**Background**

Fabricators of frames, flanges and brackets want a floor-standing welding turntable that works beside an arc-welding robot. It holds the work on a level plate, indexes it, and turns it in step with the torch as an extra axis of the robot. The maker builds welding equipment. It has its own sheet-metal, machining and welding departments, and regional suppliers for castings, forgings, gears, heat treatment, plastics and coating. Volume is 200 a year.

**Goals**

- Carry 200 kg with its centre of gravity up to 100 mm off the axis.
- Turn without end in both directions, at 90 deg/s or more.
- Give 400 N m rated and 1,000 N m peak at the table.
- Repeat a position within 0.2 mm at 275 mm radius.
- Return 300 A of welding current continuously, with none through a bearing.
- Hold the table against 400 N m when power is cut.
- Recover zero after an encoder fault without measuring.
- Let any part of the current path that wears be changed with the work in place.

**Constraints**

- Existing fixtures use six M10 screws on each of two circles, 350 and 550 mm. The screws may stand 20 mm out below the plate.
- Work face 600 to 750 mm above the floor; footprint within 900 x 700 mm.
- Mass up to 300 kg, because a 500 kg stacker moves table and work together. Its forks are 120 x 50 mm, 450 mm between centres.
- M16 floor anchors, reachable with the table assembled.
- The robot's cabinet supplies a 220 V, 1 kW servo output and 24 V. Its leads end in a 16-pole plug in a size 16B hood, a size 14S round plug, and an M8 lug for the welding return.
- Spatter, grinding dust and dripping water. The cell is fenced.
- No finger may reach live contacts inside the table (ISO 13857).

# The design

**What the table has to resist**

The work weighs 2,000 N and sits up to 100 mm off the axis, so it tilts the table with 200 N m. Because the axis is vertical, gravity asks no turning torque; acceleration does. A 200 kg disc of 300 mm radius has 9 kg m2, its offset adds 2, and a steel faceplate about 2. I want full speed in 0.2 s. The 1,000 N m peak sizes every joint between reducer and work.

The outer fixture circle of 550 mm sets the faceplate: 600 mm across, 16 mm thick. If all 2,000 N came on that circle on one side, the plate would bend over its 230 mm support with 2,000 x 160 = 320,000 N mm. On a 554 x 16 mm section that is about 14 MPa.

**Bearings and gearing with little play**

The first choice is what carries and turns the plate. A geared slewing ring carries the tilt easily, but 0.2 mm of tooth play at 200 mm radius becomes 0.28 mm at 275 mm, which misses the target. A two-crank cycloidal reducer with its own main bearings does both jobs in one bought unit. I expect backlash under 1 arcmin, or 0.08 mm at 275 mm, and a permitted tilting moment of about 1,600 N m. Both are estimates to confirm.

The ratio is 1 + 40 x 36/12 = 121. A 1 kW servo motor at 2,000 rpm then gives 16.5 rpm, or 99 deg/s. Its 4.8 N m rated and 14.3 N m peak become 465 and 1,384 N m at 80% efficiency, so the reducer sets the rating and the amplifier must limit the peak to 1,000 N m. The 1.75 kg rotor, at 35 mm radius, reflects as 0.0011 x 121² = 16 kg m2. With the 13 above, 29 kg m2 at 8.6 rad/s2 takes 250 N m, inside the 400.

The motor hangs on the axis, shaft upward. A belt to a motor alongside would save height, but the height range doesn't need it: the motor's end is 119 mm above the base plate and the work face comes to 665 mm. The motor also brings the brake and a multi-turn encoder.

The reducer sits in a turned grey-iron ring, 81 mm below the deck. Ring, reducer, adapter and motor are joined on the bench and go down together through a 238 mm bore in the top plate. A case-hardened pinion on the motor shaft drives the reducer's planets, with a lip seal below to keep the grease in.

**Keeping 300 A out of the bearings**

A return cable clamped to the work would wind up, since the table turns without end. Current has to slide across. A copper ring of 464 mm, 6 mm thick, is screwed under the faceplate, and sprung copper-graphite brushes of 160 A press on it from below. Two brushes leave one with all 300 A if the other sticks. Four take 75 A each, and 100 A each if one sticks. Each has its own 35 mm2 lead, all cut to 650 mm so that the leads don't upset the sharing.

The plate must then be insulated from the reducer. Laminate straight under the reducer's own six M14 screws would let that joint settle and loosen, so I split the stack into three joints:

- A C45 hub is screwed steel on steel to the reducer. Six M14 at 80 kN, with their radii adding up to 279 mm, hold 2,200 N m at a friction of 0.1.
- A C45 table flange sits on a 5 mm laminate disc. Twelve sleeved M8 at 15.6 kN on 85 mm radius hold 1,590 N m. Three 16 mm laminate pins would take the peak alone at 1,000/0.085/3 = 3.9 kN each, or 20 MPa in shear; their bending and the laminate's strength still have to be worked out.
- The faceplate is screwed steel on steel to that flange by six low-head M14 at 55 kN, for about 1,500 N m.

With the faceplate off, the M8 heads lie open and the reducer stays shut.

The brushes run at 215 mm radius, between the two fixture circles. Inner fixture screws pass their insulating bushes by 8 mm. The gap between faceplate and deck is 31 mm, so a screw standing 20 mm out passes 11 mm above the deck. Over the open corners of a 500 mm square deck, the outer screws could take a setter's finger. The deck is therefore a 600 mm disc, which costs about 4 kg more, and the guard stands at its rim, 6 mm outside those screws and 4 mm under the faceplate.

Spatter could bridge that slot, and with a steel guard on the deck the welding current could then burn out an earth lead. So the guard is four arcs milled from laminate, 12 mm thick. Two M4 screws from above hold each one. Their heads are sunk to 17 mm below the faceplate, so spatter that bridges the slot ends on laminate. Water leaves through the 4 mm between the arcs.

**A stiff box inside 300 kg**

Making faceplate, top plate and base plate 30 mm thick would add about 93 kg and break the mass limit. They stay at 16 mm, and four 8 mm ribs carry the top plate's load out to the housing's corners. The housing is 450 mm across flats with 6 mm walls. Some 3 kN on the 6,400 mm2 of wall left beside the windows is 0.5 MPa, so a cast pedestal with 12 mm walls would add about 23 kg for no use.

The walls are two laser-cut, bent shells, welded to both plates. The housing is stress-relieved before the seats are machined, so that welding can't move them. The frame below is two 150 x 100 x 4 tubes, 450 mm apart, which are the fork pockets: 142 x 92 mm clear. Feet reach 85 mm outside them, and the anchor holes at 360 x 260 mm from the axis lie clear of the faceplate, so they can be drilled from above. Four sunk M10 and two dowels join housing and frame.

At 200 a year I avoid special tooling, apart from a sand-casting pattern for the reducer's ring: plates are laser-cut, most round parts turned, and the louvred service panel punched with a stock tool. The faceplate is flame-cut, milled, ground on its work face and oiled, because paint would block the current.

**Leads, assembly and service**

No cable turns with the table. Power and encoder leads loop from the connector plate to angle plugs on the motor, clipped apart on the base plate. Earth leads end on welded studs. The rear plate's gasket parts it from the housing, so the plate is masked for painting under both earth terminals, and joins the green one to the yellow one's lead.

Housing goes on frame, then the brush units and wired plates, then the drive from above, then the drain hose and the guard, and then the faceplate. The service panel opens onto the motor plugs, the grease nipple, the drain hose and the brush caps, which unscrew downward.

A bare hole would drain the well round the reducer into the housing. Its drain therefore faces the service panel and carries a hose, which leads out through the base plate. The hose nipple is screwed in once the drive is in, because the ring has only 2 mm to spare all round in the deck's bore. For zero, an 8 mm gauge pin goes up through the top plate's overhang into a slot under the faceplate.

**Check against the brief**

- 200 kg at 100 mm: to be tested. It tilts the table with 200 N m, against a bearing rating that I expect to be about 1,600.
- Endless turning: met, since no cable turns. Speed: met, 99 deg/s against 90.
- Torque: 400 N m met, with 465 from the motor and a reducer rated at 412. For 1,000 N m, with the amplifier's limit set, the supplier has to confirm the reducer's peak rating.
- 0.2 mm repeat: to be tested. The encoder is on the motor, so it doesn't see the reducer's play.
- 300 A: to be tested. With 0.36 mOhm in each lead, one contact at 0.7, the others at 2 and one brush stuck, the best brush takes about 158 A of its 160. A wider spread would need longer leads. No bearing lies in the path, since the joint below the table flange is insulated.
- Holding without power: to be tested. I expect a 10 N m brake, about 1,200 N m at the table.
- Zero by gauge pin: met, since the single slot takes it at one angle only.
- Wearing parts changed with the work in place: to be tested for the brushes, since a cap's corner may come within 13 mm of the wall, which is tight for a 41 mm spanner. If none fits, the caps need holes for a pin spanner. Missed for the copper ring, which comes off with the faceplate. Question for the buyer: may that ring wait until the work is off? If not, it must be split into segments that reach out past the housing's wall, with screws at their outer edge that a key reaches through holes in the deck's overhang. The guard's screws lie under the faceplate, so it would need others that are reached from outside. The segments' way out past the fixture screws has to be worked out, and so has how the brushes run over the joints.
- Fixtures and screw room: met, 31 mm against 20.
- Height 665 mm and footprint 770 x 600 mm: met, within 600 to 750 and 900 x 700.
- Mass: to be tested. I estimate 235 to 255 kg; weigh the first one.
- Forks, anchors, supply and plugs: met, with 142 x 92 mm pockets, 22 mm anchor holes, a 220 V, 1 kW motor, and 16B, 14S and M8 terminals.
- Fingers: met at the contacts and at the fixture screws, with 4 mm slots. ISO 13857 asks for 2 mm behind these and 10 behind the 6 mm louvres; the guard is 12 thick, and the brush caps lie 19 behind the panel.
- Spatter, dust and dripping water: to be tested. Both wired plates lie on 1.5 mm rubber gaskets, and the well round the reducer drains through its hose to below the base plate. The service panel has louvres and no gasket; leaks there would call for a gasket and a filter.

I see two weak spots, and both stay open. Spatter can lodge in the 4 mm between plate and guard, which needs cleaning; if trial welding clogs it too often, the faceplate needs a rim over the slot. The laminate joint will settle a little; conical washers follow it, and its screws need checking. Below 9.8 kN each they slip at 1,000 N m, so the preload left in warm laminate has to be worked out.

The model that follows has the copper ring in one piece; splitting it waits for the buyer's answer.

design.py (build123d, millimetres) builds the pieces and their assembly, and ends with product, the parts list, where each made piece names the folder of its shop programs. Its other words: bodies: what moves as one, the first standing still; joins: how the copies of a body hold; joints: a tree, each at 0 in the pose drawn; couples: gears, screws, belts and cables; cables: drawn only; order: each copy with the way it comes from, and how far; show: about six seconds of the product at work; carries: the load of its use; yearly: how many are made in a year; spec: the ratings, loads, sizes and flows of such a product; drives: what moves each axis; tools: tool points with their payload; unit: two parts of one bought reducer or screw. Part 1 of 3:

FILE: design.py
"""Single-axis servo welding turntable for 200 kg: a faceplate on a two-crank cycloidal reducer, in a welded housing on a fork frame."""
from math import acos, atan2, cos, degrees, pi, radians, sin, sqrt, tan

from build123d import *


# ---- Shop standards
PITCH = {3: 0.5, 4: 0.7, 5: 0.8, 6: 1, 8: 1.25, 10: 1.5, 14: 2}
TAP_DRILL = {3: 2.5, 4: 3.3, 5: 4.2, 6: 5, 8: 6.8, 10: 8.5, 14: 12}
CLEAR = {3: 3.4, 4: 4.5, 5: 5.5, 6: 6.6, 8: 9, 10: 11, 14: 15}
DRILL_POINT = 118
REAM_PAST = 0.5  # how much deeper a blind hole is drilled than reamed
FIT = 0.04  # play of a locating spigot, taken off the shaft
PIN_GRIP, PIN_PLAY = 0.02, 0.2  # a dowel is pressed into one piece, and has play in the other
IRON_GRIP = 0.015  # grey iron takes a lighter press
LEAD = 0.5  # lead-in of holes and small spigots
BIG_LEAD = 1
SEAL_LEAD = (0.7, 2)  # radial and axial: a 20 degree lead-in for rubber

# ---- Fork frame
BASE = 600
TUBE_W, TUBE_H, TUBE_WALL, TUBE_R = 150, 100, 4, 8
TUBE_X = (BASE - TUBE_W) / 2
CROSS_W = 50
CROSS_L = BASE - 2 * TUBE_W
VENT_D, RELIEF_D = 6, 16  # vent, and run-out holes under the pads
FOOT_L, FOOT_W, FOOT_T, FOOT_CLIP = 160, 100, 20, 5
FOOT_AT = (TUBE_X + FOOT_L / 2, (BASE - FOOT_W) / 2)
ANCHOR_AT, ANCHOR_D = (360, 260), 22
ANCHOR_IN_FOOT = (ANCHOR_AT[0] - FOOT_AT[0], ANCHOR_AT[1] - FOOT_AT[1])
PAD, PAD_T, PAD_CLIP = TUBE_W, 16, 5
BOLT_AT, BOLT_M = 258, 10
BOLT_SINK_D, BOLT_SINK = 17.5, 10.5  # the sunk screws in the corner holes
BASE_PIN_AT, BASE_PIN_D, BASE_PIN_L, BASE_SLOT_L, BASE_SLOT_DEPTH = 175, 10, 20, 15, 12  # one dowel enters a hole and the other a slot

# ---- Housing
BASE_T, BASE_CLIP = 16, 20
BASE_OPENING = 140  # for cooling air
BODY, BODY_CLIP, BODY_H = 450, 50, 450
WALL, BEND_R = 6, 8
FACET = (BODY - BODY_CLIP) / sqrt(2)  # axis to a corner facet
TOP_D, TOP_T = 600, 16
DECK_BORE, DECK_RECESS_D, DECK_RECESS = 238, 280, 2  # the drive goes in from above, onto a face that is milled after welding
RIB_T, RIB_INNER_H, RIB_OUTER_H, RIB_SNIPE = 8, 25, 120, 12
RIB_ANGLES = (45, 135, 225, 315)

# ---- Heights above the floor
Z_PAD = FOOT_T + TUBE_H
Z_BASE = Z_PAD + PAD_T
Z_BODY = Z_BASE + BASE_T
Z_TOP = Z_BODY + BODY_H
Z_DECK = Z_TOP + TOP_T
Z_TABLE = 665

# ---- Covers
COVER_M, COVER_EDGE, COVER_LAP = 5, 10, 20
PANEL_W, PANEL_H, PANEL_T, PANEL_R, PANEL_Z = 290, 400, 1.5, 5, 379
LOUVRE_L, LOUVRE_W, LOUVRE_H, LOUVRE_BLEND = 50, 12, 6, 4
LOUVRE_GRID, LOUVRE_PITCH, LOUVRE_Y = (3, 7), (60, 20), 68
PLATE_W, PLATE_H, PLATE_T, PLATE_R, PLATE_Z = 280, 195, 3, 2, 302
REAR_W, REAR_H, REAR_Z = 130, 160, 425
GASKET_T = 1.5  # under both wired plates


def grid(dx, dy):
    """The four corners of a rectangle about the origin."""
    return [(i * dx / 2, j * dy / 2) for i, j in ((1, 1), (-1, 1), (-1, -1), (1, -1))]


def polar(r, angle):
    return r * cos(radians(angle)), r * sin(radians(angle))


def circle_of(d, count, start=0):
    """Evenly spaced places on a pitch circle."""
    return [polar(d / 2, start + k * 360 / count) for k in range(count)]


def cover_screws(w, h, across, up):
    """Places round a cover's rim: so many across, so many up."""
    a, b = w / 2 - COVER_EDGE, h / 2 - COVER_EDGE
    return [(a * (2 * i / (across - 1) - 1), b * (2 * j / (up - 1) - 1)) for j in range(up) for i in range(across) if i in (0, across - 1) or j in (0, up - 1)]


PANEL_SCREWS = cover_screws(PANEL_W, PANEL_H, 3, 3)
PLATE_SCREWS = cover_screws(PLATE_W, PLATE_H, 3, 2)
REAR_SCREWS = cover_screws(REAR_W, REAR_H, 2, 2)

# ---- Fittings on the covers
FITTING_PITCH = 80
HAN_FLANGE, HAN_BODY_L, HAN_H, HAN_M = (43, 113, 4), 90, 29, 4  # housing size 16B
HAN_SCREWS, HAN_CUTOUT = grid(32, 103), (35, 84)
SOCKET_FLANGE, SOCKET_D, SOCKET_H, SOCKET_M = (30, 30, 3), 22.2, 12, 3  # MIL-DTL-5015 shell 14S
SOCKET_SCREWS, SOCKET_CUTOUT = grid(23, 23), 20
FEED_FLANGE, FEED_BLOCK, FEED_M = (30, 80, 7), (24, 40, 19), 5
FEED_SCREWS, FEED_CUTOUT = [(0, 32), (0, -32)], (25, 41)
BAR_T, BAR_W, BAR_OUT, BAR_IN, BAR_END = 5, 20, 49, 48, 10
CUTOUT_R = 2
EARTH_BLOCK_Y, EARTH_POST_Y, EARTH_M = 10, -35, 6
CELL_BOX, CELL_FLANGE_T, CELL_Y, CELL_M, CELL_SCREWS = (56, 20, 19), 3, 38, 3, [(34, 0), (-34, 0)]
INSIDE = 14  # how far the connectors reach behind their plate

# ---- Faceplate
TABLE_D, TABLE_T, TABLE_EDGE = 600, 16, 1.5
RING_MARKS, MARK_DEPTH = (150, 350, 550), 0.8  # centring circles, 90 degree vee
FIXTURE_M = 10
FIXTURE_HOLES = [p for d in RING_MARKS[1:] for p in circle_of(d, 6, 30)]
CENTRE_SCREWS = [(s * x, y) for s in (1, -1) for x, y in ((40, -28), (42, 0), (40, 28))]  # output face of the RV-40E frame, which the table flange repeats
CENTRE_M, CENTRE_SINK_D = 14, 23
FACE_SINK = 10  # the six low-head screws in the centre holes, and the floors that they bear on
GREASE_AT, GREASE_ACCESS_D = (0, -50), 17
Z_UNDERSIDE = Z_TABLE - TABLE_T

# ---- Mastering: at zero, an 8 mm gauge pin goes up through the top plate's overhang into a radial slot under the faceplate
ZERO_AT, ZERO_D, ZERO_SLOT_L, ZERO_SLOT_DEPTH = (-240, 100), 8, 12, 6
ZERO_ANGLE = degrees(atan2(ZERO_AT[1], ZERO_AT[0]))

# ---- Reducer of the RV-40E frame, heights from the underside of its flange
Z_SEAT = 537
CASE_D, CASE_FLANGE_D, CASE_FLANGE_T, CASE_LOW, CASE_HIGH = 160, 190, 20, -15, 40
CASE_PCD, CASE_M = 175, 8
CASE_SCREWS = circle_of(CASE_PCD, 16, 11.25)
CASE_PIN_AT, PIN_D, PIN_L = (CASE_PCD / 2, 0), 6, 20
CARRIER_D, CARRIER_LOW, CARRIER_HIGH, CARRIER_BORE, CARRIER_THREAD = 140, -18, 47, 25, 22
MAIN_BORE, MAIN_D, MAIN_W = 118, 146, 12
PINS, PIN_CIRCLE_R, ROLLER_R, THROW, DISC_T, DISC_PLAY = 40, 64, 3, 1.3, 10, 0.12
DISC_Z = (-0.5, 10.5)
BAND = (-1, 21)
POST_X, POST_L, POST_W = 38, 50, 22
CRANK_D, CAM_D, CAGE_D, CRANK_BEARING_D, CRANK_BEARING_W = 17, 26, 32, 35, 12
MODULE, SUN_TEETH, PLANET_TEETH, SHIFT, BACKLASH, PRESSURE_ANGLE = 1.5, 12, 36, 0.4, 0.06, 20
CRANK_Y = MODULE * (SUN_TEETH + PLANET_TEETH) / 2
PLANET_Z, PLANET_T, PLANET_BORE, PLANET_POCKET_D = 39, 7, 14, 59
RATIO = 1 + PINS * PLANET_TEETH // SUN_TEETH
RUN = 0.05  # radial play between turning and fixed parts of a bought unit
Z_OUTPUT = Z_SEAT + CARRIER_HIGH
CORD, GROOVE_D, GROOVE_W = 3, 155, 4  # O-ring 155 x 3
CASE_GROOVE_Z = -8

# ---- Seat ring and motor adapter
SEAT_H, RING_D, WELL_D, DRAIN_D = 32, 234, 220, 6
DRAIN_ANGLE, DRAIN_THREAD, DRAIN_NIPPLE_L = 15, 5, 16  # toward the service panel, beside the grease nipple
HOSE_D, HOSE_AT = 11, (135, 43)  # the drain hose leaves through the base plate, between the fork tubes
RING_FLANGE_D, RING_FLANGE_T, RING_RIM_H, RING_PILOT_L, RING_PLAY = 278, 10, 6, 10, 0.1
RING_PCD, RING_M = 258, 8
RING_SCREWS, RING_PIN_AT = circle_of(RING_PCD, 12), polar(RING_PCD / 2, 15)
Z_RING, Z_FLANGE = Z_SEAT - SEAT_H, Z_DECK - DECK_RECESS
RING_H = Z_FLANGE - Z_RING
RING_TOP = RING_H + RING_FLANGE_T + RING_RIM_H
ADAPTER_PCD, ADAPTER_M, THREAD_DEPTH, PIN_DEPTH = 200, 8, 17, 11
ADAPTER_SCREWS = circle_of(ADAPTER_PCD, 8, 22.5)
ADAPTER_PIN_AT = (-ADAPTER_PCD / 2, 0)
ADAPTER_D, ADAPTER_H, ADAPTER_FLANGE_D, ADAPTER_FLANGE_T, ADAPTER_SPIGOT_H = 170, 50, 220, 12, 13
Z_MOTOR = Z_RING - ADAPTER_H
ADAPTER_TOP = ADAPTER_H + ADAPTER_SPIGOT_H
ADAPTER_GROOVE_Z = ADAPTER_H + 6
ADAPTER_PILOT_H, ADAPTER_ROOM_D, ADAPTER_ROOM_H, GREASE_ROOM_D = 13, 96, 32, 70
ADAPTER_THROAT_D = 42  # centres the pinion's hub before it meets the seal's lip
SEAL_BORE, SEAL_D, SEAL_W, SEAL_Z = 40, 55, 8, 42  # DIN 3760 A 40 x 55 x 8
LIP_LEAD = (2, 5.5)  # radial and axial: the shaft's lead-in for that seal
PLUG_M, PLUG_PITCH, PLUG_L, PLUG_THREAD = 10, 1, 8, 10  # DIN 906 M10 x 1
FILL_R, FILL_D, FILL_Z, FILL_DRILLED = 70, 6, 24, 16  # the nipple faces the service panel and feeds a riser
NIPPLE_THREAD, NIPPLE_AF = 5.5, 11  # DIN 71412 A M10 x 1
WEEP_D, WEEP_Z, WEEP_ANGLES = 6, 8, (20, 200)  # what passes the seal runs off the motor's face and out

# ---- Servo motor of the 130 frame, heights from its flange
MOTOR_SQUARE, MOTOR_FLANGE_T, MOTOR_PILOT_D, MOTOR_PILOT_H, MOTOR_M = 130, 12, 110, 5, 8
MOTOR_SCREWS = circle_of(145, 4, 45)
SHAFT_D, SHAFT_SHOULDER, SHAFT_END, SHAFT_M, SHAFT_THREAD = 22, 12, 50, 6, 16
KEY, KEY_L, KEY_Z, KEY_SEAT, KEYWAY_TO = 6, 25, 30, 3.5, 13.8  # DIN 6885 A 6 x 6 x 25
MOTOR_BACK, MOTOR_END, MOTOR_CAP_D = -150, -184, 100
STATOR_D, STATOR_BORE, STACK = 116, 72, (-80, -32)
FRONT_BEARING, REAR_BEARING, REAR_BEARING_Z = (25, 52, 15), (17, 40, 12), -112
MOTOR_SEAL, MOTOR_SEAL_Z, MOTOR_BOSS_D = (25, 35, 7), 2, 39
BRAKE_DISC_Z, CODE_DISC_Z = -122, -160
POWER_SOCKET, ENCODER_SOCKET = (26, -50), (18, -167)  # thread and height
MOTOR_SOCKET_H, PLUG_GAP, PLUG_REACH, PLUG_DROP = 16, 6, 30, 38
MOTOR_RPM, RATED_NM, PEAK_NM = 2000, 400, 1000

# ---- Input pinion, heights from the motor shaft's shoulder
Z_PINION = Z_MOTOR + SHAFT_SHOULDER
PINION_L = Z_SEAT + PLANET_Z + PLANET_T - Z_PINION
PINION_HUB_L, PINION_BORE_L, KEYWAY_L, CHIP_ROOM_D, QUENCH_R = 48, 39, 33, 30, 0.6
PINION_SHANK_D, PINION_NECK_D, PINION_NECK_L, SUN_W = 22, 15, 16, 10
SUN_TIP_D = MODULE * (SUN_TEETH + 2 + 2 * SHIFT)
SEAL_WASHER = (6.7, 11, 1)

# ---- Table flange: the faceplate is screwed to it from above, steel on steel; heights from its underside
TABLE_FLANGE_T, BRIM_D, BRIM_T = 30, 230, 12  # the brim roofs the reducer's well, with 5 of air to the earthed seat ring
Z_TABLE_FLANGE = Z_UNDERSIDE - TABLE_FLANGE_T
FACE_RELIEF = 12  # the threads begin this far down, so that the screws have a length to stretch
CENTRE_PIN_D, CENTRE_PIN_L, CENTRE_PIN_OUT = 20, 30, 10  # the pilot: it centres the faceplate before the dowel can touch
FACE_PIN_AT, FACE_PIN_D, FACE_PIN_L, FACE_PIN_OUT, FACE_SLOT_L = (0, 85), 10, 16, 6, 13  # the dowel enters a radial slot
PIN_ROOM = 0.5  # beyond the end of each of these pins
FLANGE_PINS = [((0, 0), CENTRE_PIN_D - PIN_GRIP, CENTRE_PIN_L - CENTRE_PIN_OUT), (FACE_PIN_AT, FACE_PIN_D - PIN_GRIP, FACE_PIN_L - FACE_PIN_OUT)]
GREASE_WAY_D = 12  # for the hub's plug
STOPPER_L, STOPPER_GRIP, STOPPER_STUB = 7, 0.6, (5, 4)  # silicone floors the seventh centre hole, over the earthed plug

# ---- Insulated joint of table flange and hub, screwed from above; it lies open once the faceplate is off
INSULATOR_D, INSULATOR_T = WELL_D - 4, 5
TABLE_PCD, TABLE_M, TABLE_THREAD, TABLE_SINK_D, TABLE_GRIP = 170, 8, 13, 25, 10
TABLE_SCREWS = circle_of(TABLE_PCD, 12, 15)
TOOLING_HOLES, TOOLING_D = circle_of(TABLE_PCD, 4, 60), 9  # they hold hub and table flange on the mill
TABLE_SINK, Z_SINK = TABLE_FLANGE_T - TABLE_GRIP, Z_TABLE_FLANGE + TABLE_GRIP
SLEEVE_HOLE, SLEEVE, SLEEVE_FLANGE = 10.5, (8.2, 10, 14), (24, 3)
TABLE_WASHER, CONICAL_WASHER = (8.4, 21, 4), (8.4, 18, 2)
DRIVE_PINS = [polar(TABLE_PCD / 2, angle) for angle in (0, 120, 210)]  # unevenly spaced: disc and table flange go on one way only
DRIVE_PIN_D, DRIVE_PIN_DEPTH, DRIVE_PIN_GRIP = 16, 10, 0.06
DRIVE_PIN_L = 2 * DRIVE_PIN_DEPTH + INSULATOR_T - 1

# ---- Hub: the lid of the grease room, which stays on the carrier, screwed steel on steel; heights from the carrier's face
Z_HUB_TOP = Z_TABLE_FLANGE - INSULATOR_T
HUB_D, HUB_T, HUB_SKIRT, CENTRE_SINK = 204, Z_HUB_TOP - Z_OUTPUT, 5, 15
HUB_POCKET_D, HUB_POCKET = 52, 20  # keeps 40 cm3 of air over the grease, for it to swell into
# The O-rings are stretched over their grooves' inner walls, which hold them while the hub is lowered
HUB_CORD, HUB_GROOVE_BORE, HUB_GROOVE_W, HUB_GROOVE = 2, 133, 2.7, 1.5  # O-ring 130 x 2, stretched 2.3%
SCREW_CORD, SCREW_GROOVE_BORE, SCREW_GROOVE_W, SCREW_GROOVE = 1.5, 17, 2, 1.15  # O-ring 16.5 x 1.5 round each centre screw, stretched 3%
HUB_PIN_AT, HUB_PIN_D, HUB_PIN_L, HUB_PIN_PLAY = (60, 0), 8, 40, 0.03  # the dowel goes in through the hub, once that sits on its pilot

# ---- Guard: laminate arcs on the deck's rim that shut fingers and spatter out from the fixture screws, the brushes and their track
GUARD_D, GUARD_T, GUARD_GAP = TOP_D - 4, 12, 4  # the gaps under the faceplate and between the arcs are slots that no finger enters (ISO 13857)
GUARD_H = Z_UNDERSIDE - GUARD_GAP - Z_DECK
GUARD_TURNS, GUARD_M, GUARD_GRIP, GUARD_SINK_D = (0, 90, 180, 270), 4, 10, 8  # the sunk heads lie 17 under the live faceplate
GUARD_SCREWS = [polar((GUARD_D - GUARD_T) / 2, angle) for angle in (-25, 25)]
GUARD_HOLES = [polar((GUARD_D - GUARD_T) / 2, turn + angle) for turn in GUARD_TURNS for angle in (-25, 25)]

# ---- Welding return, between the two circles of fixture holes
# Four brushes of 160 A on equal leads share 300 A: 75 A each, at 15 A/cm2, and 100 A if one sticks
BRUSH_R, BRUSH_ANGLES = 215, (32, -32, 58, -58)  # each side of the two ribs that flank the service opening
BRUSHES = [polar(BRUSH_R, angle) for angle in BRUSH_ANGLES]
CONTACT_BORE, CONTACT_D, CONTACT_T, CONTACT_M, CONTACT_THREAD = 368, 464, 6, 6, 8.5
CONTACT_SCREWS = circle_of(388, 12, 15)
CONTACT_SINK_D, CONTACT_SINK = 13.8, 0.2
Z_CONTACT = Z_UNDERSIDE - CONTACT_T
BRUSH_D, BRUSH_L, BRUSH_DISC_D, BRUSH_DISC_T, BRUSH_OUT = 25, 40, 29, 2, 3
SPRING_D, SPRING_WIRE, SPRING_L = 20, 1.2, 40  # 90 long when free, 0.39 N/mm: 38 kPa on a new brush, 23 on one that is worn to half and due for changing
Z_SPRING = Z_CONTACT - BRUSH_L - SPRING_L
BUSH_D, BUSH_L, BUSH_FLANGE_D, BUSH_FLANGE_T, BUSH_PLAY, BUSH_BORE = 50, 30, 80, 5, 0.5, 33
BUSH_FLANGE_W = 54  # across two flats, which clear the fixture bolts
BUSH_NECK_D, BUSH_SHED_D, BUSH_SHED_T = 40, 52, 4  # the shed keeps brush dust off the neck and its own underside
BUSH_H = Z_CONTACT - BRUSH_OUT - Z_DECK
BUSH_M, BUSH_SCREWS = 5, circle_of(68, 2, 90)
ON_BUSHES = [Rot(0, 0, angle) * Pos(BRUSH_R, 0, Z_DECK) for angle in BRUSH_ANGLES]
BUSH_HOLES = [tuple((place * Pos(*at)).position)[:2] for place in ON_BUSHES for at in BUSH_SCREWS]
HOLDER_D, HOLDER_PITCH, HOLDER_AF, HOLDER_COLLAR, HOLDER_THREAD_L = 32, 1.5, 41, 8, 14
Z_HOLDER = Z_DECK - BUSH_L
HOLDER_H, HOLDER_L = BUSH_L + BUSH_H, Z_HOLDER - Z_SPRING
CAP_DEPTH, CAP_FLOOR, CAP_RELIEF_D, CAP_RELIEF_W = 15, 19, 33, 3  # the cap lets a worn brush out downward
Z_CAP = Z_SPRING - BRUSH_DISC_T
LUG_M, LUG_THREAD = 8, 13

# ---- Wiring
WELD_LUG, EARTH_LUG = (8.4, 17, 3, 12.5, 42), (6.4, 11, 1, 6, 22)  # hole, palm, thickness, barrel, length
ANGLE_LUG = (17, 30)  # screw to barrel, height
WELD_LEAD_D, POWER_LEAD_D, ENCODER_LEAD_D, EARTH_LEAD_D = 11, 11, 7, 4
# Each earth lead has a stainless stud of its own, welded to a ground spot after the furnace and capped for painting; its lug lies on the stud's bare flange
STUD_FLANGE, STUD_L = (14, 2), 12
BASE_STUDS, PLATE_STUD = [(-70, -65), (0, 95), (-42, -80)], (40, -25)  # the base plate's studs and clip screws stand under the top plate's bore
POWER_CLIP_AT, ENCODER_CLIP_AT, CLIP_M = (20, -88), (88, -15), 5
CLIP_OFFSET, CLIP_T = 15, 1.5
LOCK_WASHER = (6.4, 11, 0.7)

# ---- Turned outlines, as (radius, height)
RING_BORE = [(CASE_D / 2 + SEAL_LEAD[0], 0), (CASE_D / 2, SEAL_LEAD[1]), (CASE_D / 2, SEAT_H - SEAL_LEAD[1]), (CASE_D / 2 + SEAL_LEAD[0], SEAT_H),
             (WELL_D / 2, SEAT_H), (WELL_D / 2, RING_TOP - BIG_LEAD), (WELL_D / 2 + BIG_LEAD, RING_TOP)]
RING_PILOT_R = (DECK_BORE - RING_PLAY) / 2
RING_UPPER_OUTSIDE = [(DECK_BORE / 2 - BIG_LEAD, RING_TOP), (DECK_BORE / 2, RING_TOP - BIG_LEAD), (DECK_BORE / 2, RING_H + RING_FLANGE_T),
                      (RING_FLANGE_D / 2 - BIG_LEAD, RING_H + RING_FLANGE_T), (RING_FLANGE_D / 2, RING_H + RING_FLANGE_T - BIG_LEAD)]
RING_LOWER_OUTSIDE = [(RING_D / 2 - BIG_LEAD, 0), (RING_D / 2, BIG_LEAD), (RING_D / 2, RING_H - RING_PILOT_L - 4), (RING_PILOT_R, RING_H - RING_PILOT_L), (RING_PILOT_R, RING_H),
                      (RING_FLANGE_D / 2 - LEAD, RING_H), (RING_FLANGE_D / 2, RING_H + LEAD)]
ADAPTER_LOWER_OUTSIDE = [(ADAPTER_D / 2 - BIG_LEAD, 0), (ADAPTER_D / 2, BIG_LEAD), (ADAPTER_D / 2, ADAPTER_H - ADAPTER_FLANGE_T),
                         (ADAPTER_FLANGE_D / 2 - BIG_LEAD, ADAPTER_H - ADAPTER_FLANGE_T), (ADAPTER_FLANGE_D / 2, ADAPTER_H - ADAPTER_FLANGE_T + BIG_LEAD)]
ADAPTER_UPPER_OUTSIDE = [((CASE_D - FIT) / 2 - BIG_LEAD, ADAPTER_TOP), ((CASE_D - FIT) / 2, ADAPTER_TOP - BIG_LEAD), ((CASE_D - FIT) / 2, ADAPTER_H),
                         (ADAPTER_FLANGE_D / 2 - BIG_LEAD, ADAPTER_H), (ADAPTER_FLANGE_D / 2, ADAPTER_H - BIG_LEAD)]
ADAPTER_LOWER_BORE = [(MOTOR_PILOT_D / 2 + BIG_LEAD, 0), (MOTOR_PILOT_D / 2, BIG_LEAD), (MOTOR_PILOT_D / 2, ADAPTER_PILOT_H), (ADAPTER_ROOM_D / 2, ADAPTER_PILOT_H),
                      (ADAPTER_ROOM_D / 2, ADAPTER_ROOM_H), (ADAPTER_THROAT_D / 2 + BIG_LEAD, ADAPTER_ROOM_H), (ADAPTER_THROAT_D / 2, ADAPTER_ROOM_H + BIG_LEAD), (ADAPTER_THROAT_D / 2, SEAL_Z)]
ADAPTER_UPPER_BORE = [(GREASE_ROOM_D / 2 + BIG_LEAD, ADAPTER_TOP), (GREASE_ROOM_D / 2, ADAPTER_TOP - BIG_LEAD), (GREASE_ROOM_D / 2, SEAL_Z + SEAL_W + SEAL_LEAD[1]),
                      (SEAL_D / 2 + SEAL_LEAD[0], SEAL_Z + SEAL_W + SEAL_LEAD[1]), (SEAL_D / 2, SEAL_Z + SEAL_W), (SEAL_D / 2, SEAL_Z)]
PINION_HUB = [(SEAL_BORE / 2 - BIG_LEAD, 0), (SEAL_BORE / 2, BIG_LEAD), (SEAL_BORE / 2, PINION_HUB_L - LIP_LEAD[1]), (SEAL_BORE / 2 - LIP_LEAD[0], PINION_HUB_L)]
PINION_SHANK = [(PINION_SHANK_D / 2 + 2, PINION_HUB_L), (PINION_SHANK_D / 2, PINION_HUB_L + 2), (PINION_SHANK_D / 2, PINION_L - SUN_W - PINION_NECK_L - 10),
                (PINION_NECK_D / 2, PINION_L - SUN_W - PINION_NECK_L), (PINION_NECK_D / 2, PINION_L - SUN_W), (SUN_TIP_D / 2, PINION_L - SUN_W),
                (SUN_TIP_D / 2, PINION_L - BIG_LEAD), (SUN_TIP_D / 2 - BIG_LEAD, PINION_L)]
PINION_BORE = [(SHAFT_D / 2 + LEAD, 0), (SHAFT_D / 2, LEAD), (SHAFT_D / 2, KEYWAY_L), (CHIP_ROOM_D / 2, KEYWAY_L), (CHIP_ROOM_D / 2, PINION_BORE_L)]
HUB_LOWER_OUTSIDE = [(HUB_D / 2 - BIG_LEAD, -HUB_SKIRT), (HUB_D / 2, BIG_LEAD - HUB_SKIRT)]
HUB_UPPER_OUTSIDE = [(HUB_D / 2 - LEAD, HUB_T), (HUB_D / 2, HUB_T - LEAD)]
HUB_RECESS = [(CARRIER_D / 2 + BIG_LEAD, -HUB_SKIRT), (CARRIER_D / 2, BIG_LEAD - HUB_SKIRT), (CARRIER_D / 2, 0), (HUB_POCKET_D / 2, 0), (HUB_POCKET_D / 2, HUB_POCKET)]
BRIM_Z = TABLE_FLANGE_T - BRIM_T
TABLE_FLANGE_LOWER_OUTSIDE = [(HUB_D / 2 - LEAD, 0), (HUB_D / 2, LEAD), (HUB_D / 2, BRIM_Z), (BRIM_D / 2 - LEAD, BRIM_Z), (BRIM_D / 2, BRIM_Z + LEAD)]
TABLE_FLANGE_UPPER_OUTSIDE = [(BRIM_D / 2 - LEAD, TABLE_FLANGE_T), (BRIM_D / 2, TABLE_FLANGE_T - LEAD)]
HOLDER_UPPER_SHANK = [(HOLDER_D / 2 - BIG_LEAD, HOLDER_H), (HOLDER_D / 2, HOLDER_H - BIG_LEAD), (HOLDER_D / 2, 0)]
HOLDER_LOWER_SHANK = [(HOLDER_D / 2 - BIG_LEAD, -HOLDER_L), (HOLDER_D / 2, BIG_LEAD - HOLDER_L), (HOLDER_D / 2, -HOLDER_COLLAR)]
HOLDER_BORE = [(BRUSH_D / 2 + LEAD, -HOLDER_L), (BRUSH_D / 2, LEAD - HOLDER_L), (BRUSH_D / 2, HOLDER_H)]
CAP_BORE = [(HOLDER_D / 2 + LEAD, CAP_DEPTH), (HOLDER_D / 2, CAP_DEPTH - LEAD), (HOLDER_D / 2, CAP_RELIEF_W), (CAP_RELIEF_D / 2, CAP_RELIEF_W), (CAP_RELIEF_D / 2, 0)]
BUSH_R = (BUSH_D - BUSH_PLAY) / 2
BUSH_LOWER_OUTSIDE = [(BUSH_R - BIG_LEAD, -BUSH_L), (BUSH_R, BIG_LEAD - BUSH_L), (BUSH_R, 0), (BUSH_FLANGE_D / 2, 0)]
BUSH_UPPER_OUTSIDE = [(BUSH_SHED_D / 2 - BIG_LEAD, BUSH_H), (BUSH_SHED_D / 2, BUSH_H - BIG_LEAD), (BUSH_SHED_D / 2, BUSH_FLANGE_T), (BUSH_FLANGE_D / 2, BUSH_FLANGE_T)]
BUSH_INSIDE = [(BUSH_BORE / 2 + LEAD, -BUSH_L), (BUSH_BORE / 2, LEAD - BUSH_L), (BUSH_BORE / 2, BUSH_H - HOLDER_THREAD_L), (HOLDER_D / 2, BUSH_H - HOLDER_THREAD_L + LEAD), (HOLDER_D / 2, BUSH_H)]
DRIVE_PIN_R = (DRIVE_PIN_D + DRIVE_PIN_GRIP) / 2
DRIVE_PIN_OUTSIDE = [(DRIVE_PIN_R - LEAD, 0), (DRIVE_PIN_R, LEAD), (DRIVE_PIN_R, DRIVE_PIN_L - LEAD), (DRIVE_PIN_R - LEAD, DRIVE_PIN_L)]

# ---- Where the covers lie: x across, y up, z outward
ON_PANEL = Plane((BODY / 2, 0, PANEL_Z), (0, 1, 0), (1, 0, 0)).location
ON_PLATE = Plane((0, -BODY / 2 - GASKET_T, PLATE_Z), (1, 0, 0), (0, -1, 0)).location
ON_REAR = Plane((0, BODY / 2 + GASKET_T, REAR_Z), (-1, 0, 0), (0, 1, 0)).location
FLIP = Rot(180, 0, 0)
UP = (Align.CENTER, Align.CENTER, Align.MIN)
DOWN = (Align.CENTER, Align.CENTER, Align.MAX)


# ---- Sketches and features that several pieces use
def outline(points, plane=Plane.XZ):
    """A closed sketch through the points; on XZ it is the half section of a turned piece."""
    with BuildSketch(plane) as sketch:
        with BuildLine():
            Polyline(*points, close=True)
        make_face()
    return sketch.sketch


def band(bore, d, z0, z1):
    """The half section of a plain ring."""
    return outline([(bore / 2, z0), (d / 2, z0), (d / 2, z1), (bore / 2, z1)])


def clipped(w, h, clip):
    """The corners of a rectangle whose own corners are cut off at 45 degrees."""
    a, b = w / 2, h / 2
    return [(a, clip - b), (a, b - clip), (a - clip, b), (clip - a, b), (-a, b - clip), (-a, clip - b), (clip - a, -b), (a - clip, -b)]


def drilled_depth(m, depth):
    """How deep the tap drill's full diameter goes under a thread of that depth."""
    return depth + 2 * PITCH[m]


def point_length(d):
    return d / 2 / tan(radians(DRILL_POINT / 2))


def blind_hole(d, depth, drill, drilled):
    """A tapped or reamed hole down from z = 0, ending in its drill's point."""
    with BuildPart() as hole:
        revolve(outline([(0, 0), (d / 2, 0), (d / 2, -depth), (drill / 2, -depth), (drill / 2, -drilled), (0, -drilled - point_length(drill))]), Axis.Z)
    return hole.part


def tapped_hole(m, depth):
    return blind_hole(m, depth, TAP_DRILL[m], drilled_depth(m, depth))


def mouth(d):
    """The lead-in at the top of a hole."""
    with BuildPart() as cone:
        Cone(d / 2, d / 2 + LEAD, LEAD, align=DOWN)
    return cone.part


def dowel_hole(d, grip=PIN_GRIP):
    """A blind hole, reamed for a pressed dowel, and its lead-in."""
    return [blind_hole(d - grip, PIN_DEPTH, d - 0.2, PIN_DEPTH + REAM_PAST), mouth(d - grip)]


def reamed_hole(d, depth):
    """A blind hole with a flat floor, and its lead-in."""
    with BuildPart() as hole:
        revolve(outline([(0, 0), (d / 2 + LEAD, 0), (d / 2, -LEAD), (d / 2, -depth), (d / 2 - 0.1, -depth), (d / 2 - 0.1, -depth - REAM_PAST), (0, -depth - REAM_PAST)]), Axis.Z)
    return hole.part


def radial(r, angle, z):
    """A place on a round side, with z outward."""
    return Plane((*polar(r, angle), z), (0, 0, 1), (*polar(1, angle), 0)).location


def at_height(places, z, turn=Rot()):
    return [Pos(x, y, z) * turn for x, y in places]


def gear_outline(teeth, shift, start=0):
    """An involute spur gear, with a tooth at the angle start."""
    alpha, pitch_r = radians(PRESSURE_ANGLE), MODULE * teeth / 2
    base_r, tip_r, root_r = pitch_r * cos(alpha), pitch_r + MODULE * (1 + shift), pitch_r - MODULE * (1.25 - shift)
    at_base = (MODULE * (pi / 2 + 2 * shift * tan(alpha)) - BACKLASH) / (2 * pitch_r) + tan(alpha) - alpha
    low_r = max(base_r, root_r)
    flank = [(r, degrees(at_base - tan(acos(base_r / r)) + acos(base_r / r))) for r in (low_r + (tip_r - low_r) * (k / 5) ** 1.5 for k in range(6))]
    step, foot = 360 / teeth, flank[0][1]
    with BuildSketch() as sketch:
        with BuildLine():
            for a in (start + k * step for k in range(teeth)):
                for side in (-1, 1):
                    Spline(*[polar(r, a + side * half) for r, half in flank])
                    if root_r < low_r:
                        Line(polar(root_r, a + side * foot), polar(low_r, a + side * foot))
                ThreePointArc(polar(tip_r, a - flank[-1][1]), polar(tip_r, a), polar(tip_r, a + flank[-1][1]))
                ThreePointArc(polar(root_r, a + foot), polar(root_r, a + step / 2), polar(root_r, a + step - foot))
        make_face()
    return sketch.sketch


# ---- Fork frame
FORK_HOLES = [(BOLT_AT - TUBE_X, side * BOLT_AT) for side in (1, -1)]


def make_fork_tube():
    with BuildPart() as tube:
        with BuildSketch(Plane.XZ):
            RectangleRounded(TUBE_W, TUBE_H, TUBE_R)
            RectangleRounded(TUBE_W - 2 * TUBE_WALL, TUBE_H - 2 * TUBE_WALL, TUBE_R - TUBE_WALL, mode=Mode.SUBTRACT)
        extrude(amount=BASE / 2, both=True)
        with Locations(*at_height(FORK_HOLES, TUBE_H / 2)):
            Hole(RELIEF_D / 2, 2 * TUBE_WALL)
    return tube.part


def make_cross_tube():
    with BuildPart() as tube:
        with BuildSketch(Plane.YZ):
            RectangleRounded(CROSS_W, TUBE_H, TUBE_R)
            RectangleRounded(CROSS_W - 2 * TUBE_WALL, TUBE_H - 2 * TUBE_WALL, TUBE_R - TUBE_WALL, mode=Mode.SUBTRACT)
        extrude(amount=CROSS_L / 2, both=True)
        with Locations((0, 0, -TUBE_H / 2)):
            Hole(VENT_D / 2, 2 * TUBE_WALL)
    return tube.part


def make_foot():
    with BuildPart() as foot:
        extrude(outline(clipped(FOOT_L, FOOT_W, FOOT_CLIP), Plane.XY), FOOT_T / 2, both=True)
        with Locations(ANCHOR_IN_FOOT):
            Hole(ANCHOR_D / 2)
    return foot.part


PAD_BOLT, PAD_PIN = (BOLT_AT - TUBE_X,) * 2, (BASE_PIN_AT - TUBE_X,) * 2


def make_pad():
    with BuildPart() as pad:
        extrude(outline(clipped(PAD, PAD, PAD_CLIP), Plane.XY), PAD_T)
        with Locations(PAD_BOLT):
            Hole(BOLT_M / 2)
        with Locations((*PAD_PIN, PAD_T)):
            add(dowel_hole(BASE_PIN_D), mode=Mode.SUBTRACT)
    return pad.part


# ---- Housing
BASE_BOLTS, BASE_PINS = grid(2 * BOLT_AT, 2 * BOLT_AT), grid(2 * BASE_PIN_AT, 2 * BASE_PIN_AT)[::2]


def make_base_plate():
    with BuildPart() as plate:
        extrude(outline(clipped(BASE, BASE, BASE_CLIP), Plane.XY), BASE_T)
        Hole(BASE_OPENING / 2)
        with Locations(*at_height(BASE_BOLTS, BASE_T)):
            CounterBoreHole(CLEAR[BOLT_M] / 2, BOLT_SINK_D / 2, BOLT_SINK)
        with Locations(Pos(*BASE_PINS[0]) * FLIP):
            Hole((BASE_PIN_D + PIN_PLAY) / 2)
            add(mouth(BASE_PIN_D + PIN_PLAY), mode=Mode.SUBTRACT)
        with BuildSketch(), Locations(BASE_PINS[1]):
            SlotOverall(BASE_SLOT_L, BASE_PIN_D + PIN_PLAY, rotation=45)
        extrude(amount=BASE_SLOT_DEPTH, mode=Mode.SUBTRACT)
        chamfer(plate.edges(Select.LAST).group_by(Axis.Z)[0], LEAD)
        with Locations(POWER_CLIP_AT, ENCODER_CLIP_AT):
            Hole(CLIP_M / 2)
        with Locations(HOSE_AT):
            Hole((HOSE_D + 1) / 2)
    return plate.part


# A shell's openings: the turn of the face from its first one, the height of the cover's middle, the cover's size and its screws
FRONT_OPENINGS = [(0, PLATE_Z, PLATE_W, PLATE_H, PLATE_SCREWS), (90, PANEL_Z, PANEL_W, PANEL_H, PANEL_SCREWS)]
REAR_OPENINGS = [(0, REAR_Z, REAR_W, REAR_H, REAR_SCREWS)]
WINDOW_R = 10


def shell_face(turn, z):
    """The outside of a shell's face, at a height above the floor."""
    return Plane((*polar(BODY / 2, turn - 90), z - Z_BODY), (*polar(1, turn), 0), (*polar(1, turn - 90), 0))


def shell(openings):
    """Half of the housing's wall: two faces, bent from one plate, with seams in the middle of two facets."""
    with BuildPart() as half:
        with BuildSketch() as section:
            Polygon(*clipped(BODY, BODY, BODY_CLIP))
            fillet(section.vertices(), BEND_R + WALL)
            offset(amount=-WALL, mode=Mode.SUBTRACT)
        extrude(amount=BODY_H)
        split(bisect_by=Plane((0, 0, 0), z_dir=(1, -1, 0)))
        for turn, z, w, h, screws in openings:
            with BuildSketch(shell_face(turn, z)):
                RectangleRounded(w - 2 * COVER_LAP, h - 2 * COVER_LAP, WINDOW_R)
                with Locations(*screws):
                    Circle(COVER_M / 2)
            extrude(amount=-WALL, mode=Mode.SUBTRACT)
    return half.part


def make_front_shell():
    return shell(FRONT_OPENINGS)


def make_rear_shell():
    return shell(REAR_OPENINGS)


def make_top_plate():
    with BuildPart() as plate:
        Cylinder(TOP_D / 2, TOP_T, align=UP)
        with Locations((0, 0, TOP_T)):
            CounterBoreHole(DECK_BORE / 2, DECK_RECESS_D / 2, DECK_RECESS)
        with Locations(*RING_SCREWS):
            Hole(RING_M / 2)
        for at, d, z in (((0, 0), DECK_BORE, TOP_T - DECK_RECESS), (RING_PIN_AT, PIN_D - PIN_GRIP, TOP_T - DECK_RECESS), (ZERO_AT, ZERO_D, TOP_T)):
            with Locations((*at, z)):
                Hole(d / 2)
                add(mouth(d), mode=Mode.SUBTRACT)
        with Locations(*BRUSHES):
            Hole(BUSH_D / 2)
        with Locations(*BUSH_HOLES):
            Hole(BUSH_M / 2)
        with Locations(*GUARD_HOLES):
            Hole(GUARD_M / 2)
    return plate.part


def make_guard_arc():
    """A quarter of the guard, less half a gap at each end."""
    apex = GUARD_GAP / sqrt(2)
    with BuildPart() as arc:
        revolve(band(GUARD_D - 2 * GUARD_T, GUARD_D, 0, GUARD_H), Axis.Z)
        extrude(outline([(apex, 0), (apex + GUARD_D, -GUARD_D), (apex + GUARD_D, GUARD_D)], Plane.XY), 2 * GUARD_H, both=True, mode=Mode.INTERSECT)
        with Locations(*at_height(GUARD_SCREWS, GUARD_H)):
            CounterBoreHole(CLEAR[GUARD_M] / 2, GUARD_SINK_D / 2, GUARD_H - GUARD_GRIP)
    return arc.part


RIB_IN, RIB_OUT = DECK_BORE / 2 + 6, FACET - WALL
RIB_CORNERS = [(RIB_IN, 0), (RIB_IN, -RIB_INNER_H), (RIB_OUT - 2 * RIB_SNIPE, -RIB_OUTER_H), (RIB_OUT, -RIB_OUTER_H), (RIB_OUT, -RIB_SNIPE), (RIB_OUT - RIB_SNIPE, 0)]


def make_rib():
    with BuildPart() as rib:
        extrude(outline(RIB_CORNERS, Plane.XY), RIB_T / 2, both=True)
    return rib.part


DRAIN = radial(RING_D / 2, DRAIN_ANGLE, SEAT_H + DRAIN_D / 2 + 0.2)


def make_seat_ring():
    with BuildPart() as ring:
        revolve(outline(RING_BORE + RING_UPPER_OUTSIDE + RING_LOWER_OUTSIDE[::-1]), Axis.Z)
        with Locations(*at_height(CASE_SCREWS, SEAT_H)):
            CounterBoreHole(TAP_DRILL[CASE_M] / 2, CASE_M / 2, THREAD_DEPTH)
        with Locations(*at_height(ADAPTER_SCREWS, 0, FLIP)):
            add(tapped_hole(ADAPTER_M, THREAD_DEPTH), mode=Mode.SUBTRACT)
        with Locations((*CASE_PIN_AT, SEAT_H), Pos(*ADAPTER_PIN_AT) * FLIP):
            add(dowel_hole(PIN_D, IRON_GRIP), mode=Mode.SUBTRACT)
        with Locations(*RING_SCREWS):
            Hole(CLEAR[RING_M] / 2)
        with Locations(Pos(*RING_PIN_AT, RING_H) * FLIP):
            Hole((PIN_D + PIN_PLAY) / 2)
            add(mouth(PIN_D + PIN_PLAY), mode=Mode.SUBTRACT)
        with Locations(DRAIN):
            Hole(DRAIN_D / 2, (RING_D - WELL_D) / 2 + 1)
            Hole(PLUG_M / 2, DRAIN_THREAD)
    return ring.part


# ---- Covers
def louvre_hood():
    """The room under one louvre: open along its lower edge, falling to the other three."""
    a, b = LOUVRE_L / 2, LOUVRE_W / 2
    with BuildPart() as hood:
        extrude(outline([(-b, 0), (b, 0), (-b, LOUVRE_H)], Plane.YZ), a, both=True)
        extrude(outline([(-a, 0), (a, 0), (a - LOUVRE_H, LOUVRE_H), (LOUVRE_H - a, LOUVRE_H)]), b, both=True, mode=Mode.INTERSECT)
    return hood.part


def make_service_panel():
    room = louvre_hood()
    with BuildPart() as hood:  # between their blended ends the hoods have the flat slope of the stock louvre tool
        add(room)
        fillet([edge for edge in hood.edges() if abs(edge.center().Y) < 1 < edge.center().Z], LOUVRE_BLEND)
    with BuildPart() as panel:
        with BuildSketch():
            RectangleRounded(PANEL_W, PANEL_H, PANEL_R)
            with Locations(*PANEL_SCREWS):
                Circle(CLEAR[COVER_M] / 2, mode=Mode.SUBTRACT)
        extrude(amount=PANEL_T)
        for form, z, mode in ((hood.part, PANEL_T, Mode.ADD), (room, 0, Mode.SUBTRACT)):
            with Locations((0, LOUVRE_Y, z)), GridLocations(*LOUVRE_PITCH, *LOUVRE_GRID):
                add(form, mode=mode)
    return panel.part


FEED_HOLES = [(x - FITTING_PITCH, y) for x, y in FEED_SCREWS]
PLATE_THREADS = [(x + FITTING_PITCH, y, SOCKET_M) for x, y in SOCKET_SCREWS]
REAR_THREADS = [(x, y + CELL_Y, CELL_M) for x, y in CELL_SCREWS]
EARTH_HOLES = [(0, EARTH_BLOCK_Y), (0, EARTH_POST_Y)]


def make_connector_plate():
    with BuildPart() as plate:
        with BuildSketch():
            RectangleRounded(PLATE_W, PLATE_H, PLATE_R)
            RectangleRounded(*HAN_CUTOUT, CUTOUT_R, mode=Mode.SUBTRACT)
            with Locations((-FITTING_PITCH, 0)):
                RectangleRounded(*FEED_CUTOUT, CUTOUT_R, mode=Mode.SUBTRACT)
            with Locations((FITTING_PITCH, 0)):
                Circle(SOCKET_CUTOUT / 2, mode=Mode.SUBTRACT)
            for places, m in ((PLATE_SCREWS, COVER_M), (FEED_HOLES, FEED_M), (HAN_SCREWS, HAN_M)):
                with Locations(*places):
                    Circle(CLEAR[m] / 2, mode=Mode.SUBTRACT)
        extrude(amount=PLATE_T)
        for x, y, m in PLATE_THREADS:
            with Locations((x, y)):
                Hole(m / 2)
    return plate.part


def make_rear_plate():
    with BuildPart() as plate:
        with BuildSketch():
            RectangleRounded(REAR_W, REAR_H, PLATE_R)
            with Locations(*REAR_SCREWS):
                Circle(CLEAR[COVER_M] / 2, mode=Mode.SUBTRACT)
            with Locations(*EARTH_HOLES):
                Circle(CLEAR[EARTH_M] / 2, mode=Mode.SUBTRACT)
        extrude(amount=PLATE_T)
        for x, y, m in REAR_THREADS:
            with Locations((x, y)):
                Hole(m / 2)
    return plate.part


def cover_gasket(w, h, screws):
    """A flat gasket under a wired plate, round the housing's window."""
    with BuildPart() as gasket:
        with BuildSketch():
            RectangleRounded(w, h, PLATE_R)
            RectangleRounded(w - 2 * COVER_LAP, h - 2 * COVER_LAP, WINDOW_R, mode=Mode.SUBTRACT)
            with Locations(*screws):
                Circle(CLEAR[COVER_M] / 2, mode=Mode.SUBTRACT)
        extrude(amount=GASKET_T)
    return gasket.part


def make_connector_gasket():
    return cover_gasket(PLATE_W, PLATE_H, PLATE_SCREWS)


def make_rear_gasket():
    return cover_gasket(REAR_W, REAR_H, REAR_SCREWS)


# ---- Table
def make_faceplate():
    with BuildPart() as plate:
        Cylinder(TABLE_D / 2, TABLE_T, align=UP)
        chamfer(plate.edges().sort_by(Axis.Z)[-1], TABLE_EDGE)
        chamfer(plate.edges().filter_by(GeomType.CIRCLE).sort_by(Axis.Z)[0], LEAD)
        for d in RING_MARKS:
            revolve(outline([(d / 2 - MARK_DEPTH, TABLE_T), (d / 2, TABLE_T - MARK_DEPTH), (d / 2 + MARK_DEPTH, TABLE_T)]), Axis.Z, mode=Mode.SUBTRACT)
        with Locations(*at_height(CENTRE_SCREWS, TABLE_T)):
            CounterBoreHole(CLEAR[CENTRE_M] / 2, CENTRE_SINK_D / 2, FACE_SINK)
        for places, d in (([GREASE_AT], GREASE_ACCESS_D), (FIXTURE_HOLES, FIXTURE_M)):
            with Locations(*places):
                Hole(d / 2)
        with Locations(FLIP):
            add(reamed_hole(CENTRE_PIN_D + FIT, CENTRE_PIN_OUT + PIN_ROOM), mode=Mode.SUBTRACT)
        with BuildSketch(), Locations(FACE_PIN_AT):
            SlotOverall(FACE_SLOT_L, FACE_PIN_D + FIT, rotation=90)
        extrude(amount=FACE_PIN_OUT + PIN_ROOM, mode=Mode.SUBTRACT)
        chamfer(plate.edges(Select.LAST).group_by(Axis.Z)[0], LEAD)
        with Locations(*at_height(CONTACT_SCREWS, 0, FLIP)):
            add(tapped_hole(CONTACT_M, CONTACT_THREAD), mode=Mode.SUBTRACT)
        with BuildSketch(), Locations(ZERO_AT):
            SlotOverall(ZERO_SLOT_L, ZERO_D, rotation=ZERO_ANGLE)
        extrude(amount=ZERO_SLOT_DEPTH, mode=Mode.SUBTRACT)
    return plate.part


def make_contact_ring():
    with BuildPart() as ring:
        revolve(band(CONTACT_BORE, CONTACT_D, 0, CONTACT_T), Axis.Z)
        with Locations(*at_height(CONTACT_SCREWS, 0, FLIP)):
            CounterSinkHole(CLEAR[CONTACT_M] / 2, CONTACT_SINK_D / 2, counter_sink_angle=90)
    return ring.part

def make_table_flange():
    with BuildPart() as flange:
        revolve(outline([(0, 0), *TABLE_FLANGE_LOWER_OUTSIDE, *TABLE_FLANGE_UPPER_OUTSIDE[::-1], (0, TABLE_FLANGE_T)]), Axis.Z)
        with Locations(*at_height(CENTRE_SCREWS, TABLE_FLANGE_T)):
            CounterBoreHole(CENTRE_M / 2, CLEAR[CENTRE_M] / 2, FACE_RELIEF)
        with Locations(*at_height(TABLE_SCREWS, TABLE_FLANGE_T)):
            CounterBoreHole(SLEEVE_HOLE / 2, TABLE_SINK_D / 2, TABLE_SINK)
        with Locations((*GREASE_AT, TABLE_FLANGE_T)):
            CounterBoreHole(GREASE_WAY_D / 2, GREASE_ACCESS_D / 2, STOPPER_L)
        for at, d, depth in FLANGE_PINS:
            with Locations((*at, TABLE_FLANGE_T)):
                add(reamed_hole(d, depth), mode=Mode.SUBTRACT)
        with Locations(*at_height(DRIVE_PINS, 0, FLIP)):
            add(reamed_hole(DRIVE_PIN_D, DRIVE_PIN_DEPTH), mode=Mode.SUBTRACT)
        with Locations(*TOOLING_HOLES):
            Hole(TOOLING_D / 2)
    return flange.part


def make_hub():
    screw_groove = ring(SCREW_GROOVE_BORE, SCREW_GROOVE_BORE + 2 * SCREW_GROOVE_W, SCREW_GROOVE)
    with BuildPart() as hub:
        revolve(outline([(0, HUB_POCKET), *HUB_RECESS[::-1], *HUB_LOWER_OUTSIDE, *HUB_UPPER_OUTSIDE[::-1], (0, HUB_T)]), Axis.Z)
        revolve(band(HUB_GROOVE_BORE, HUB_GROOVE_BORE + 2 * HUB_GROOVE_W, 0, HUB_GROOVE), Axis.Z, mode=Mode.SUBTRACT)
        with Locations(*at_height(CENTRE_SCREWS, HUB_T)):
            CounterBoreHole(CLEAR[CENTRE_M] / 2, CENTRE_SINK_D / 2, CENTRE_SINK)
        with Locations(*CENTRE_SCREWS):
            add(screw_groove, mode=Mode.SUBTRACT)
        with Locations(*at_height(TABLE_SCREWS, HUB_T)):
            add(tapped_hole(TABLE_M, TABLE_THREAD), mode=Mode.SUBTRACT)
        with Locations(*at_height(DRIVE_PINS, HUB_T)):
            add(reamed_hole(DRIVE_PIN_D, DRIVE_PIN_DEPTH), mode=Mode.SUBTRACT)
        with Locations(*TOOLING_HOLES):
            Hole(TOOLING_D / 2)
        with Locations((*GREASE_AT, HUB_T)):
            CounterBoreHole((PLUG_M - PLUG_PITCH) / 2, PLUG_M / 2, PLUG_THREAD)
        with Locations((*HUB_PIN_AT, HUB_T)):
            Hole((HUB_PIN_D + HUB_PIN_PLAY) / 2)
            add(mouth(HUB_PIN_D + HUB_PIN_PLAY), mode=Mode.SUBTRACT)
    return hub.part


INSULATOR_HOLES = [([GREASE_AT], GREASE_WAY_D), (TABLE_SCREWS, SLEEVE_HOLE), (DRIVE_PINS, DRIVE_PIN_D + PIN_PLAY)]


def make_insulating_disc():
    with BuildPart() as disc:
        Cylinder(INSULATOR_D / 2, INSULATOR_T, align=UP)
        for places, d in INSULATOR_HOLES:
            with Locations(*places):
                Hole(d / 2)
    return disc.part


def make_drive_pin():
    with BuildPart() as pin:
        revolve(outline([(0, 0), *DRIVE_PIN_OUTSIDE, (0, DRIVE_PIN_L)]), Axis.Z)
    return pin.part


# ---- Drive
FILL_PORT, WEEP_HOLES = radial(ADAPTER_D / 2, 0, FILL_Z), [radial(ADAPTER_D / 2, angle, WEEP_Z) for angle in WEEP_ANGLES]
WEEP_L = (ADAPTER_D - MOTOR_PILOT_D) / 2 + 1


def make_motor_adapter():
    with BuildPart() as adapter:
        revolve(outline(ADAPTER_LOWER_OUTSIDE + ADAPTER_UPPER_OUTSIDE[::-1] + ADAPTER_UPPER_BORE + ADAPTER_LOWER_BORE[::-1]), Axis.Z)
        revolve(band(GROOVE_D, CASE_D, ADAPTER_GROOVE_Z - GROOVE_W / 2, ADAPTER_GROOVE_Z + GROOVE_W / 2), Axis.Z, mode=Mode.SUBTRACT)
        with Locations(*ADAPTER_SCREWS):
            Hole(CLEAR[ADAPTER_M] / 2)
        with Locations((*ADAPTER_PIN_AT, ADAPTER_H)):
            Hole((PIN_D + PIN_PLAY) / 2)
            add(mouth(PIN_D + PIN_PLAY), mode=Mode.SUBTRACT)
        with Locations(*at_height(MOTOR_SCREWS, 0, FLIP)):
            add(tapped_hole(MOTOR_M, THREAD_DEPTH), mode=Mode.SUBTRACT)
        with Locations(FILL_PORT):
            add(blind_hole(PLUG_M, PLUG_THREAD, PLUG_M - PLUG_PITCH, FILL_DRILLED), mode=Mode.SUBTRACT)
        with Locations((FILL_R, 0, ADAPTER_TOP)):
            Hole(FILL_D / 2, ADAPTER_TOP - FILL_Z)
        with Locations(*WEEP_HOLES):
            Hole(WEEP_D / 2, WEEP_L)
    return adapter.part


def make_input_pinion():
    teeth = gear_outline(SUN_TEETH, SHIFT)
    with BuildPart() as pinion:
        with BuildSketch(Plane.XZ) as section:
            add(outline([(0, PINION_BORE_L), *PINION_BORE[::-1], *PINION_HUB, *PINION_SHANK, (0, PINION_L)], Plane.XY))
            fillet(section.vertices().filter_by_position(Axis.X, CHIP_ROOM_D / 2, CHIP_ROOM_D / 2), QUENCH_R)
        revolve(axis=Axis.Z)
        with BuildSketch(Plane.XY.offset(PINION_L - SUN_W)):
            Circle(SUN_TIP_D)
            add(teeth, mode=Mode.SUBTRACT)
        extrude(amount=SUN_W, mode=Mode.SUBTRACT)
        with BuildSketch():
            RectangleRounded(KEYWAY_TO, KEY, QUENCH_R, align=(Align.MIN, Align.CENTER))
        extrude(amount=KEYWAY_L, mode=Mode.SUBTRACT)
        Hole(CLEAR[SHAFT_M] / 2)
    return pinion.part


# ---- Brush gear
def make_brush_holder():
    with BuildPart() as holder:
        with BuildSketch():
            RegularPolygon(HOLDER_AF / 2, 6, major_radius=False)
        extrude(amount=-HOLDER_COLLAR)
        revolve(outline([*HOLDER_BORE, *HOLDER_UPPER_SHANK, *HOLDER_LOWER_SHANK[::-1]]), Axis.Z)
        Hole(BRUSH_D / 2)
    return holder.part


def make_brush_cap():
    with BuildPart() as cap:
        with BuildSketch(Plane.XY.offset(-CAP_FLOOR)):
            RegularPolygon(HOLDER_AF / 2, 6, major_radius=False)
        extrude(amount=CAP_FLOOR + CAP_DEPTH)
        revolve(outline([(0, CAP_DEPTH), *CAP_BORE, (0, 0)]), Axis.Z, mode=Mode.SUBTRACT)
        with Locations(Pos(0, 0, -CAP_FLOOR) * FLIP):
            add(tapped_hole(LUG_M, LUG_THREAD), mode=Mode.SUBTRACT)
    return cap.part


def make_holder_bush():
    with BuildPart() as bush:
        revolve(outline(BUSH_INSIDE + BUSH_UPPER_OUTSIDE + BUSH_LOWER_OUTSIDE[::-1]), Axis.Z)
        revolve(band(BUSH_NECK_D, BUSH_FLANGE_D, BUSH_FLANGE_T, BUSH_H - BUSH_SHED_T), Axis.Z, mode=Mode.SUBTRACT)
        Box(BUSH_FLANGE_W, 2 * BUSH_FLANGE_D, 2 * HOLDER_H, mode=Mode.INTERSECT)
        with Locations(*BUSH_SCREWS):
            Hole(CLEAR[BUSH_M] / 2)
    return bush.part


def ring(bore, d, width):
    """A washer, sleeve or disc, standing on z = 0."""
    with BuildPart() as part:
        revolve(band(bore, d, 0, width), Axis.Z)
    return part.part


# ---- Bought: the reducer
def bearing_rings(bore, d, width, stand_out=0):
    """Inner ring with its row of balls, and outer ring; the inner ring of an angular-contact bearing stands out."""
    middle, ball = (bore + d) / 4, (d - bore) / 7
    with BuildPart() as inner:
        revolve(band(bore, 2 * middle, 2 * stand_out, width), Axis.Z)
        with Locations((0, 0, width / 2)):
            Torus(middle, ball)
    with BuildPart() as outer:
        revolve(band(2 * (middle + RUN), d, 0, width - stand_out), Axis.Z)
        with Locations((0, 0, width / 2)):
            Torus(middle, ball + RUN, mode=Mode.SUBTRACT)
    return inner.part, outer.part


def taper_rings():
    """Cone with its rollers, and cup, of a crank's bearing."""
    wide, narrow, w = CRANK_BEARING_D / 2 - 2, CRANK_BEARING_D / 2 - 4.5, CRANK_BEARING_W
    with BuildPart() as cone:
        revolve(outline([(CRANK_D / 2, 0), (wide, 0), (wide, 2), (narrow, w - 2), (narrow, w), (CRANK_D / 2, w)]), Axis.Z)
    with BuildPart() as cup:
        revolve(outline([(CRANK_BEARING_D / 2, 0), (wide + RUN, 0), (wide + RUN, 2), (narrow + RUN, w - 2), (narrow + RUN, w), (CRANK_BEARING_D / 2, w)]), Axis.Z)
    return cone.part, cup.part


OUTPUT_SEAL_Z, OUTPUT_SEAL_D = BAND[1] + MAIN_W, 152
CRANKS = [(0, CRANK_Y), (0, -CRANK_Y)]
CRANK_BEARING_GAP = 2


def make_reducer_case():
    r = (CASE_D - FIT) / 2
    with BuildPart() as case:
        revolve(outline([(MAIN_D / 2, CASE_LOW), (r - BIG_LEAD, CASE_LOW), (r, CASE_LOW + BIG_LEAD), (r, 0), (CASE_FLANGE_D / 2, 0), (CASE_FLANGE_D / 2, CASE_FLANGE_T),
                         (r, CASE_FLANGE_T), (r, CASE_HIGH), (OUTPUT_SEAL_D / 2, CASE_HIGH), (OUTPUT_SEAL_D / 2, OUTPUT_SEAL_Z), (MAIN_D / 2, OUTPUT_SEAL_Z),
                         (MAIN_D / 2, BAND[1]), (PIN_CIRCLE_R, BAND[1]), (PIN_CIRCLE_R, BAND[0]), (MAIN_D / 2, BAND[0])]), Axis.Z)
        revolve(band(GROOVE_D, CASE_D, CASE_GROOVE_Z - GROOVE_W / 2, CASE_GROOVE_Z + GROOVE_W / 2), Axis.Z, mode=Mode.SUBTRACT)
        with Locations((0, 0, BAND[0])), PolarLocations(PIN_CIRCLE_R, PINS):
            Cylinder(ROLLER_R, BAND[1] - BAND[0], align=UP)
        with Locations(*CASE_SCREWS):
            Hole(CLEAR[CASE_M] / 2)
        with Locations(CASE_PIN_AT):
            Hole((PIN_D + PIN_PLAY) / 2)
    return case.part
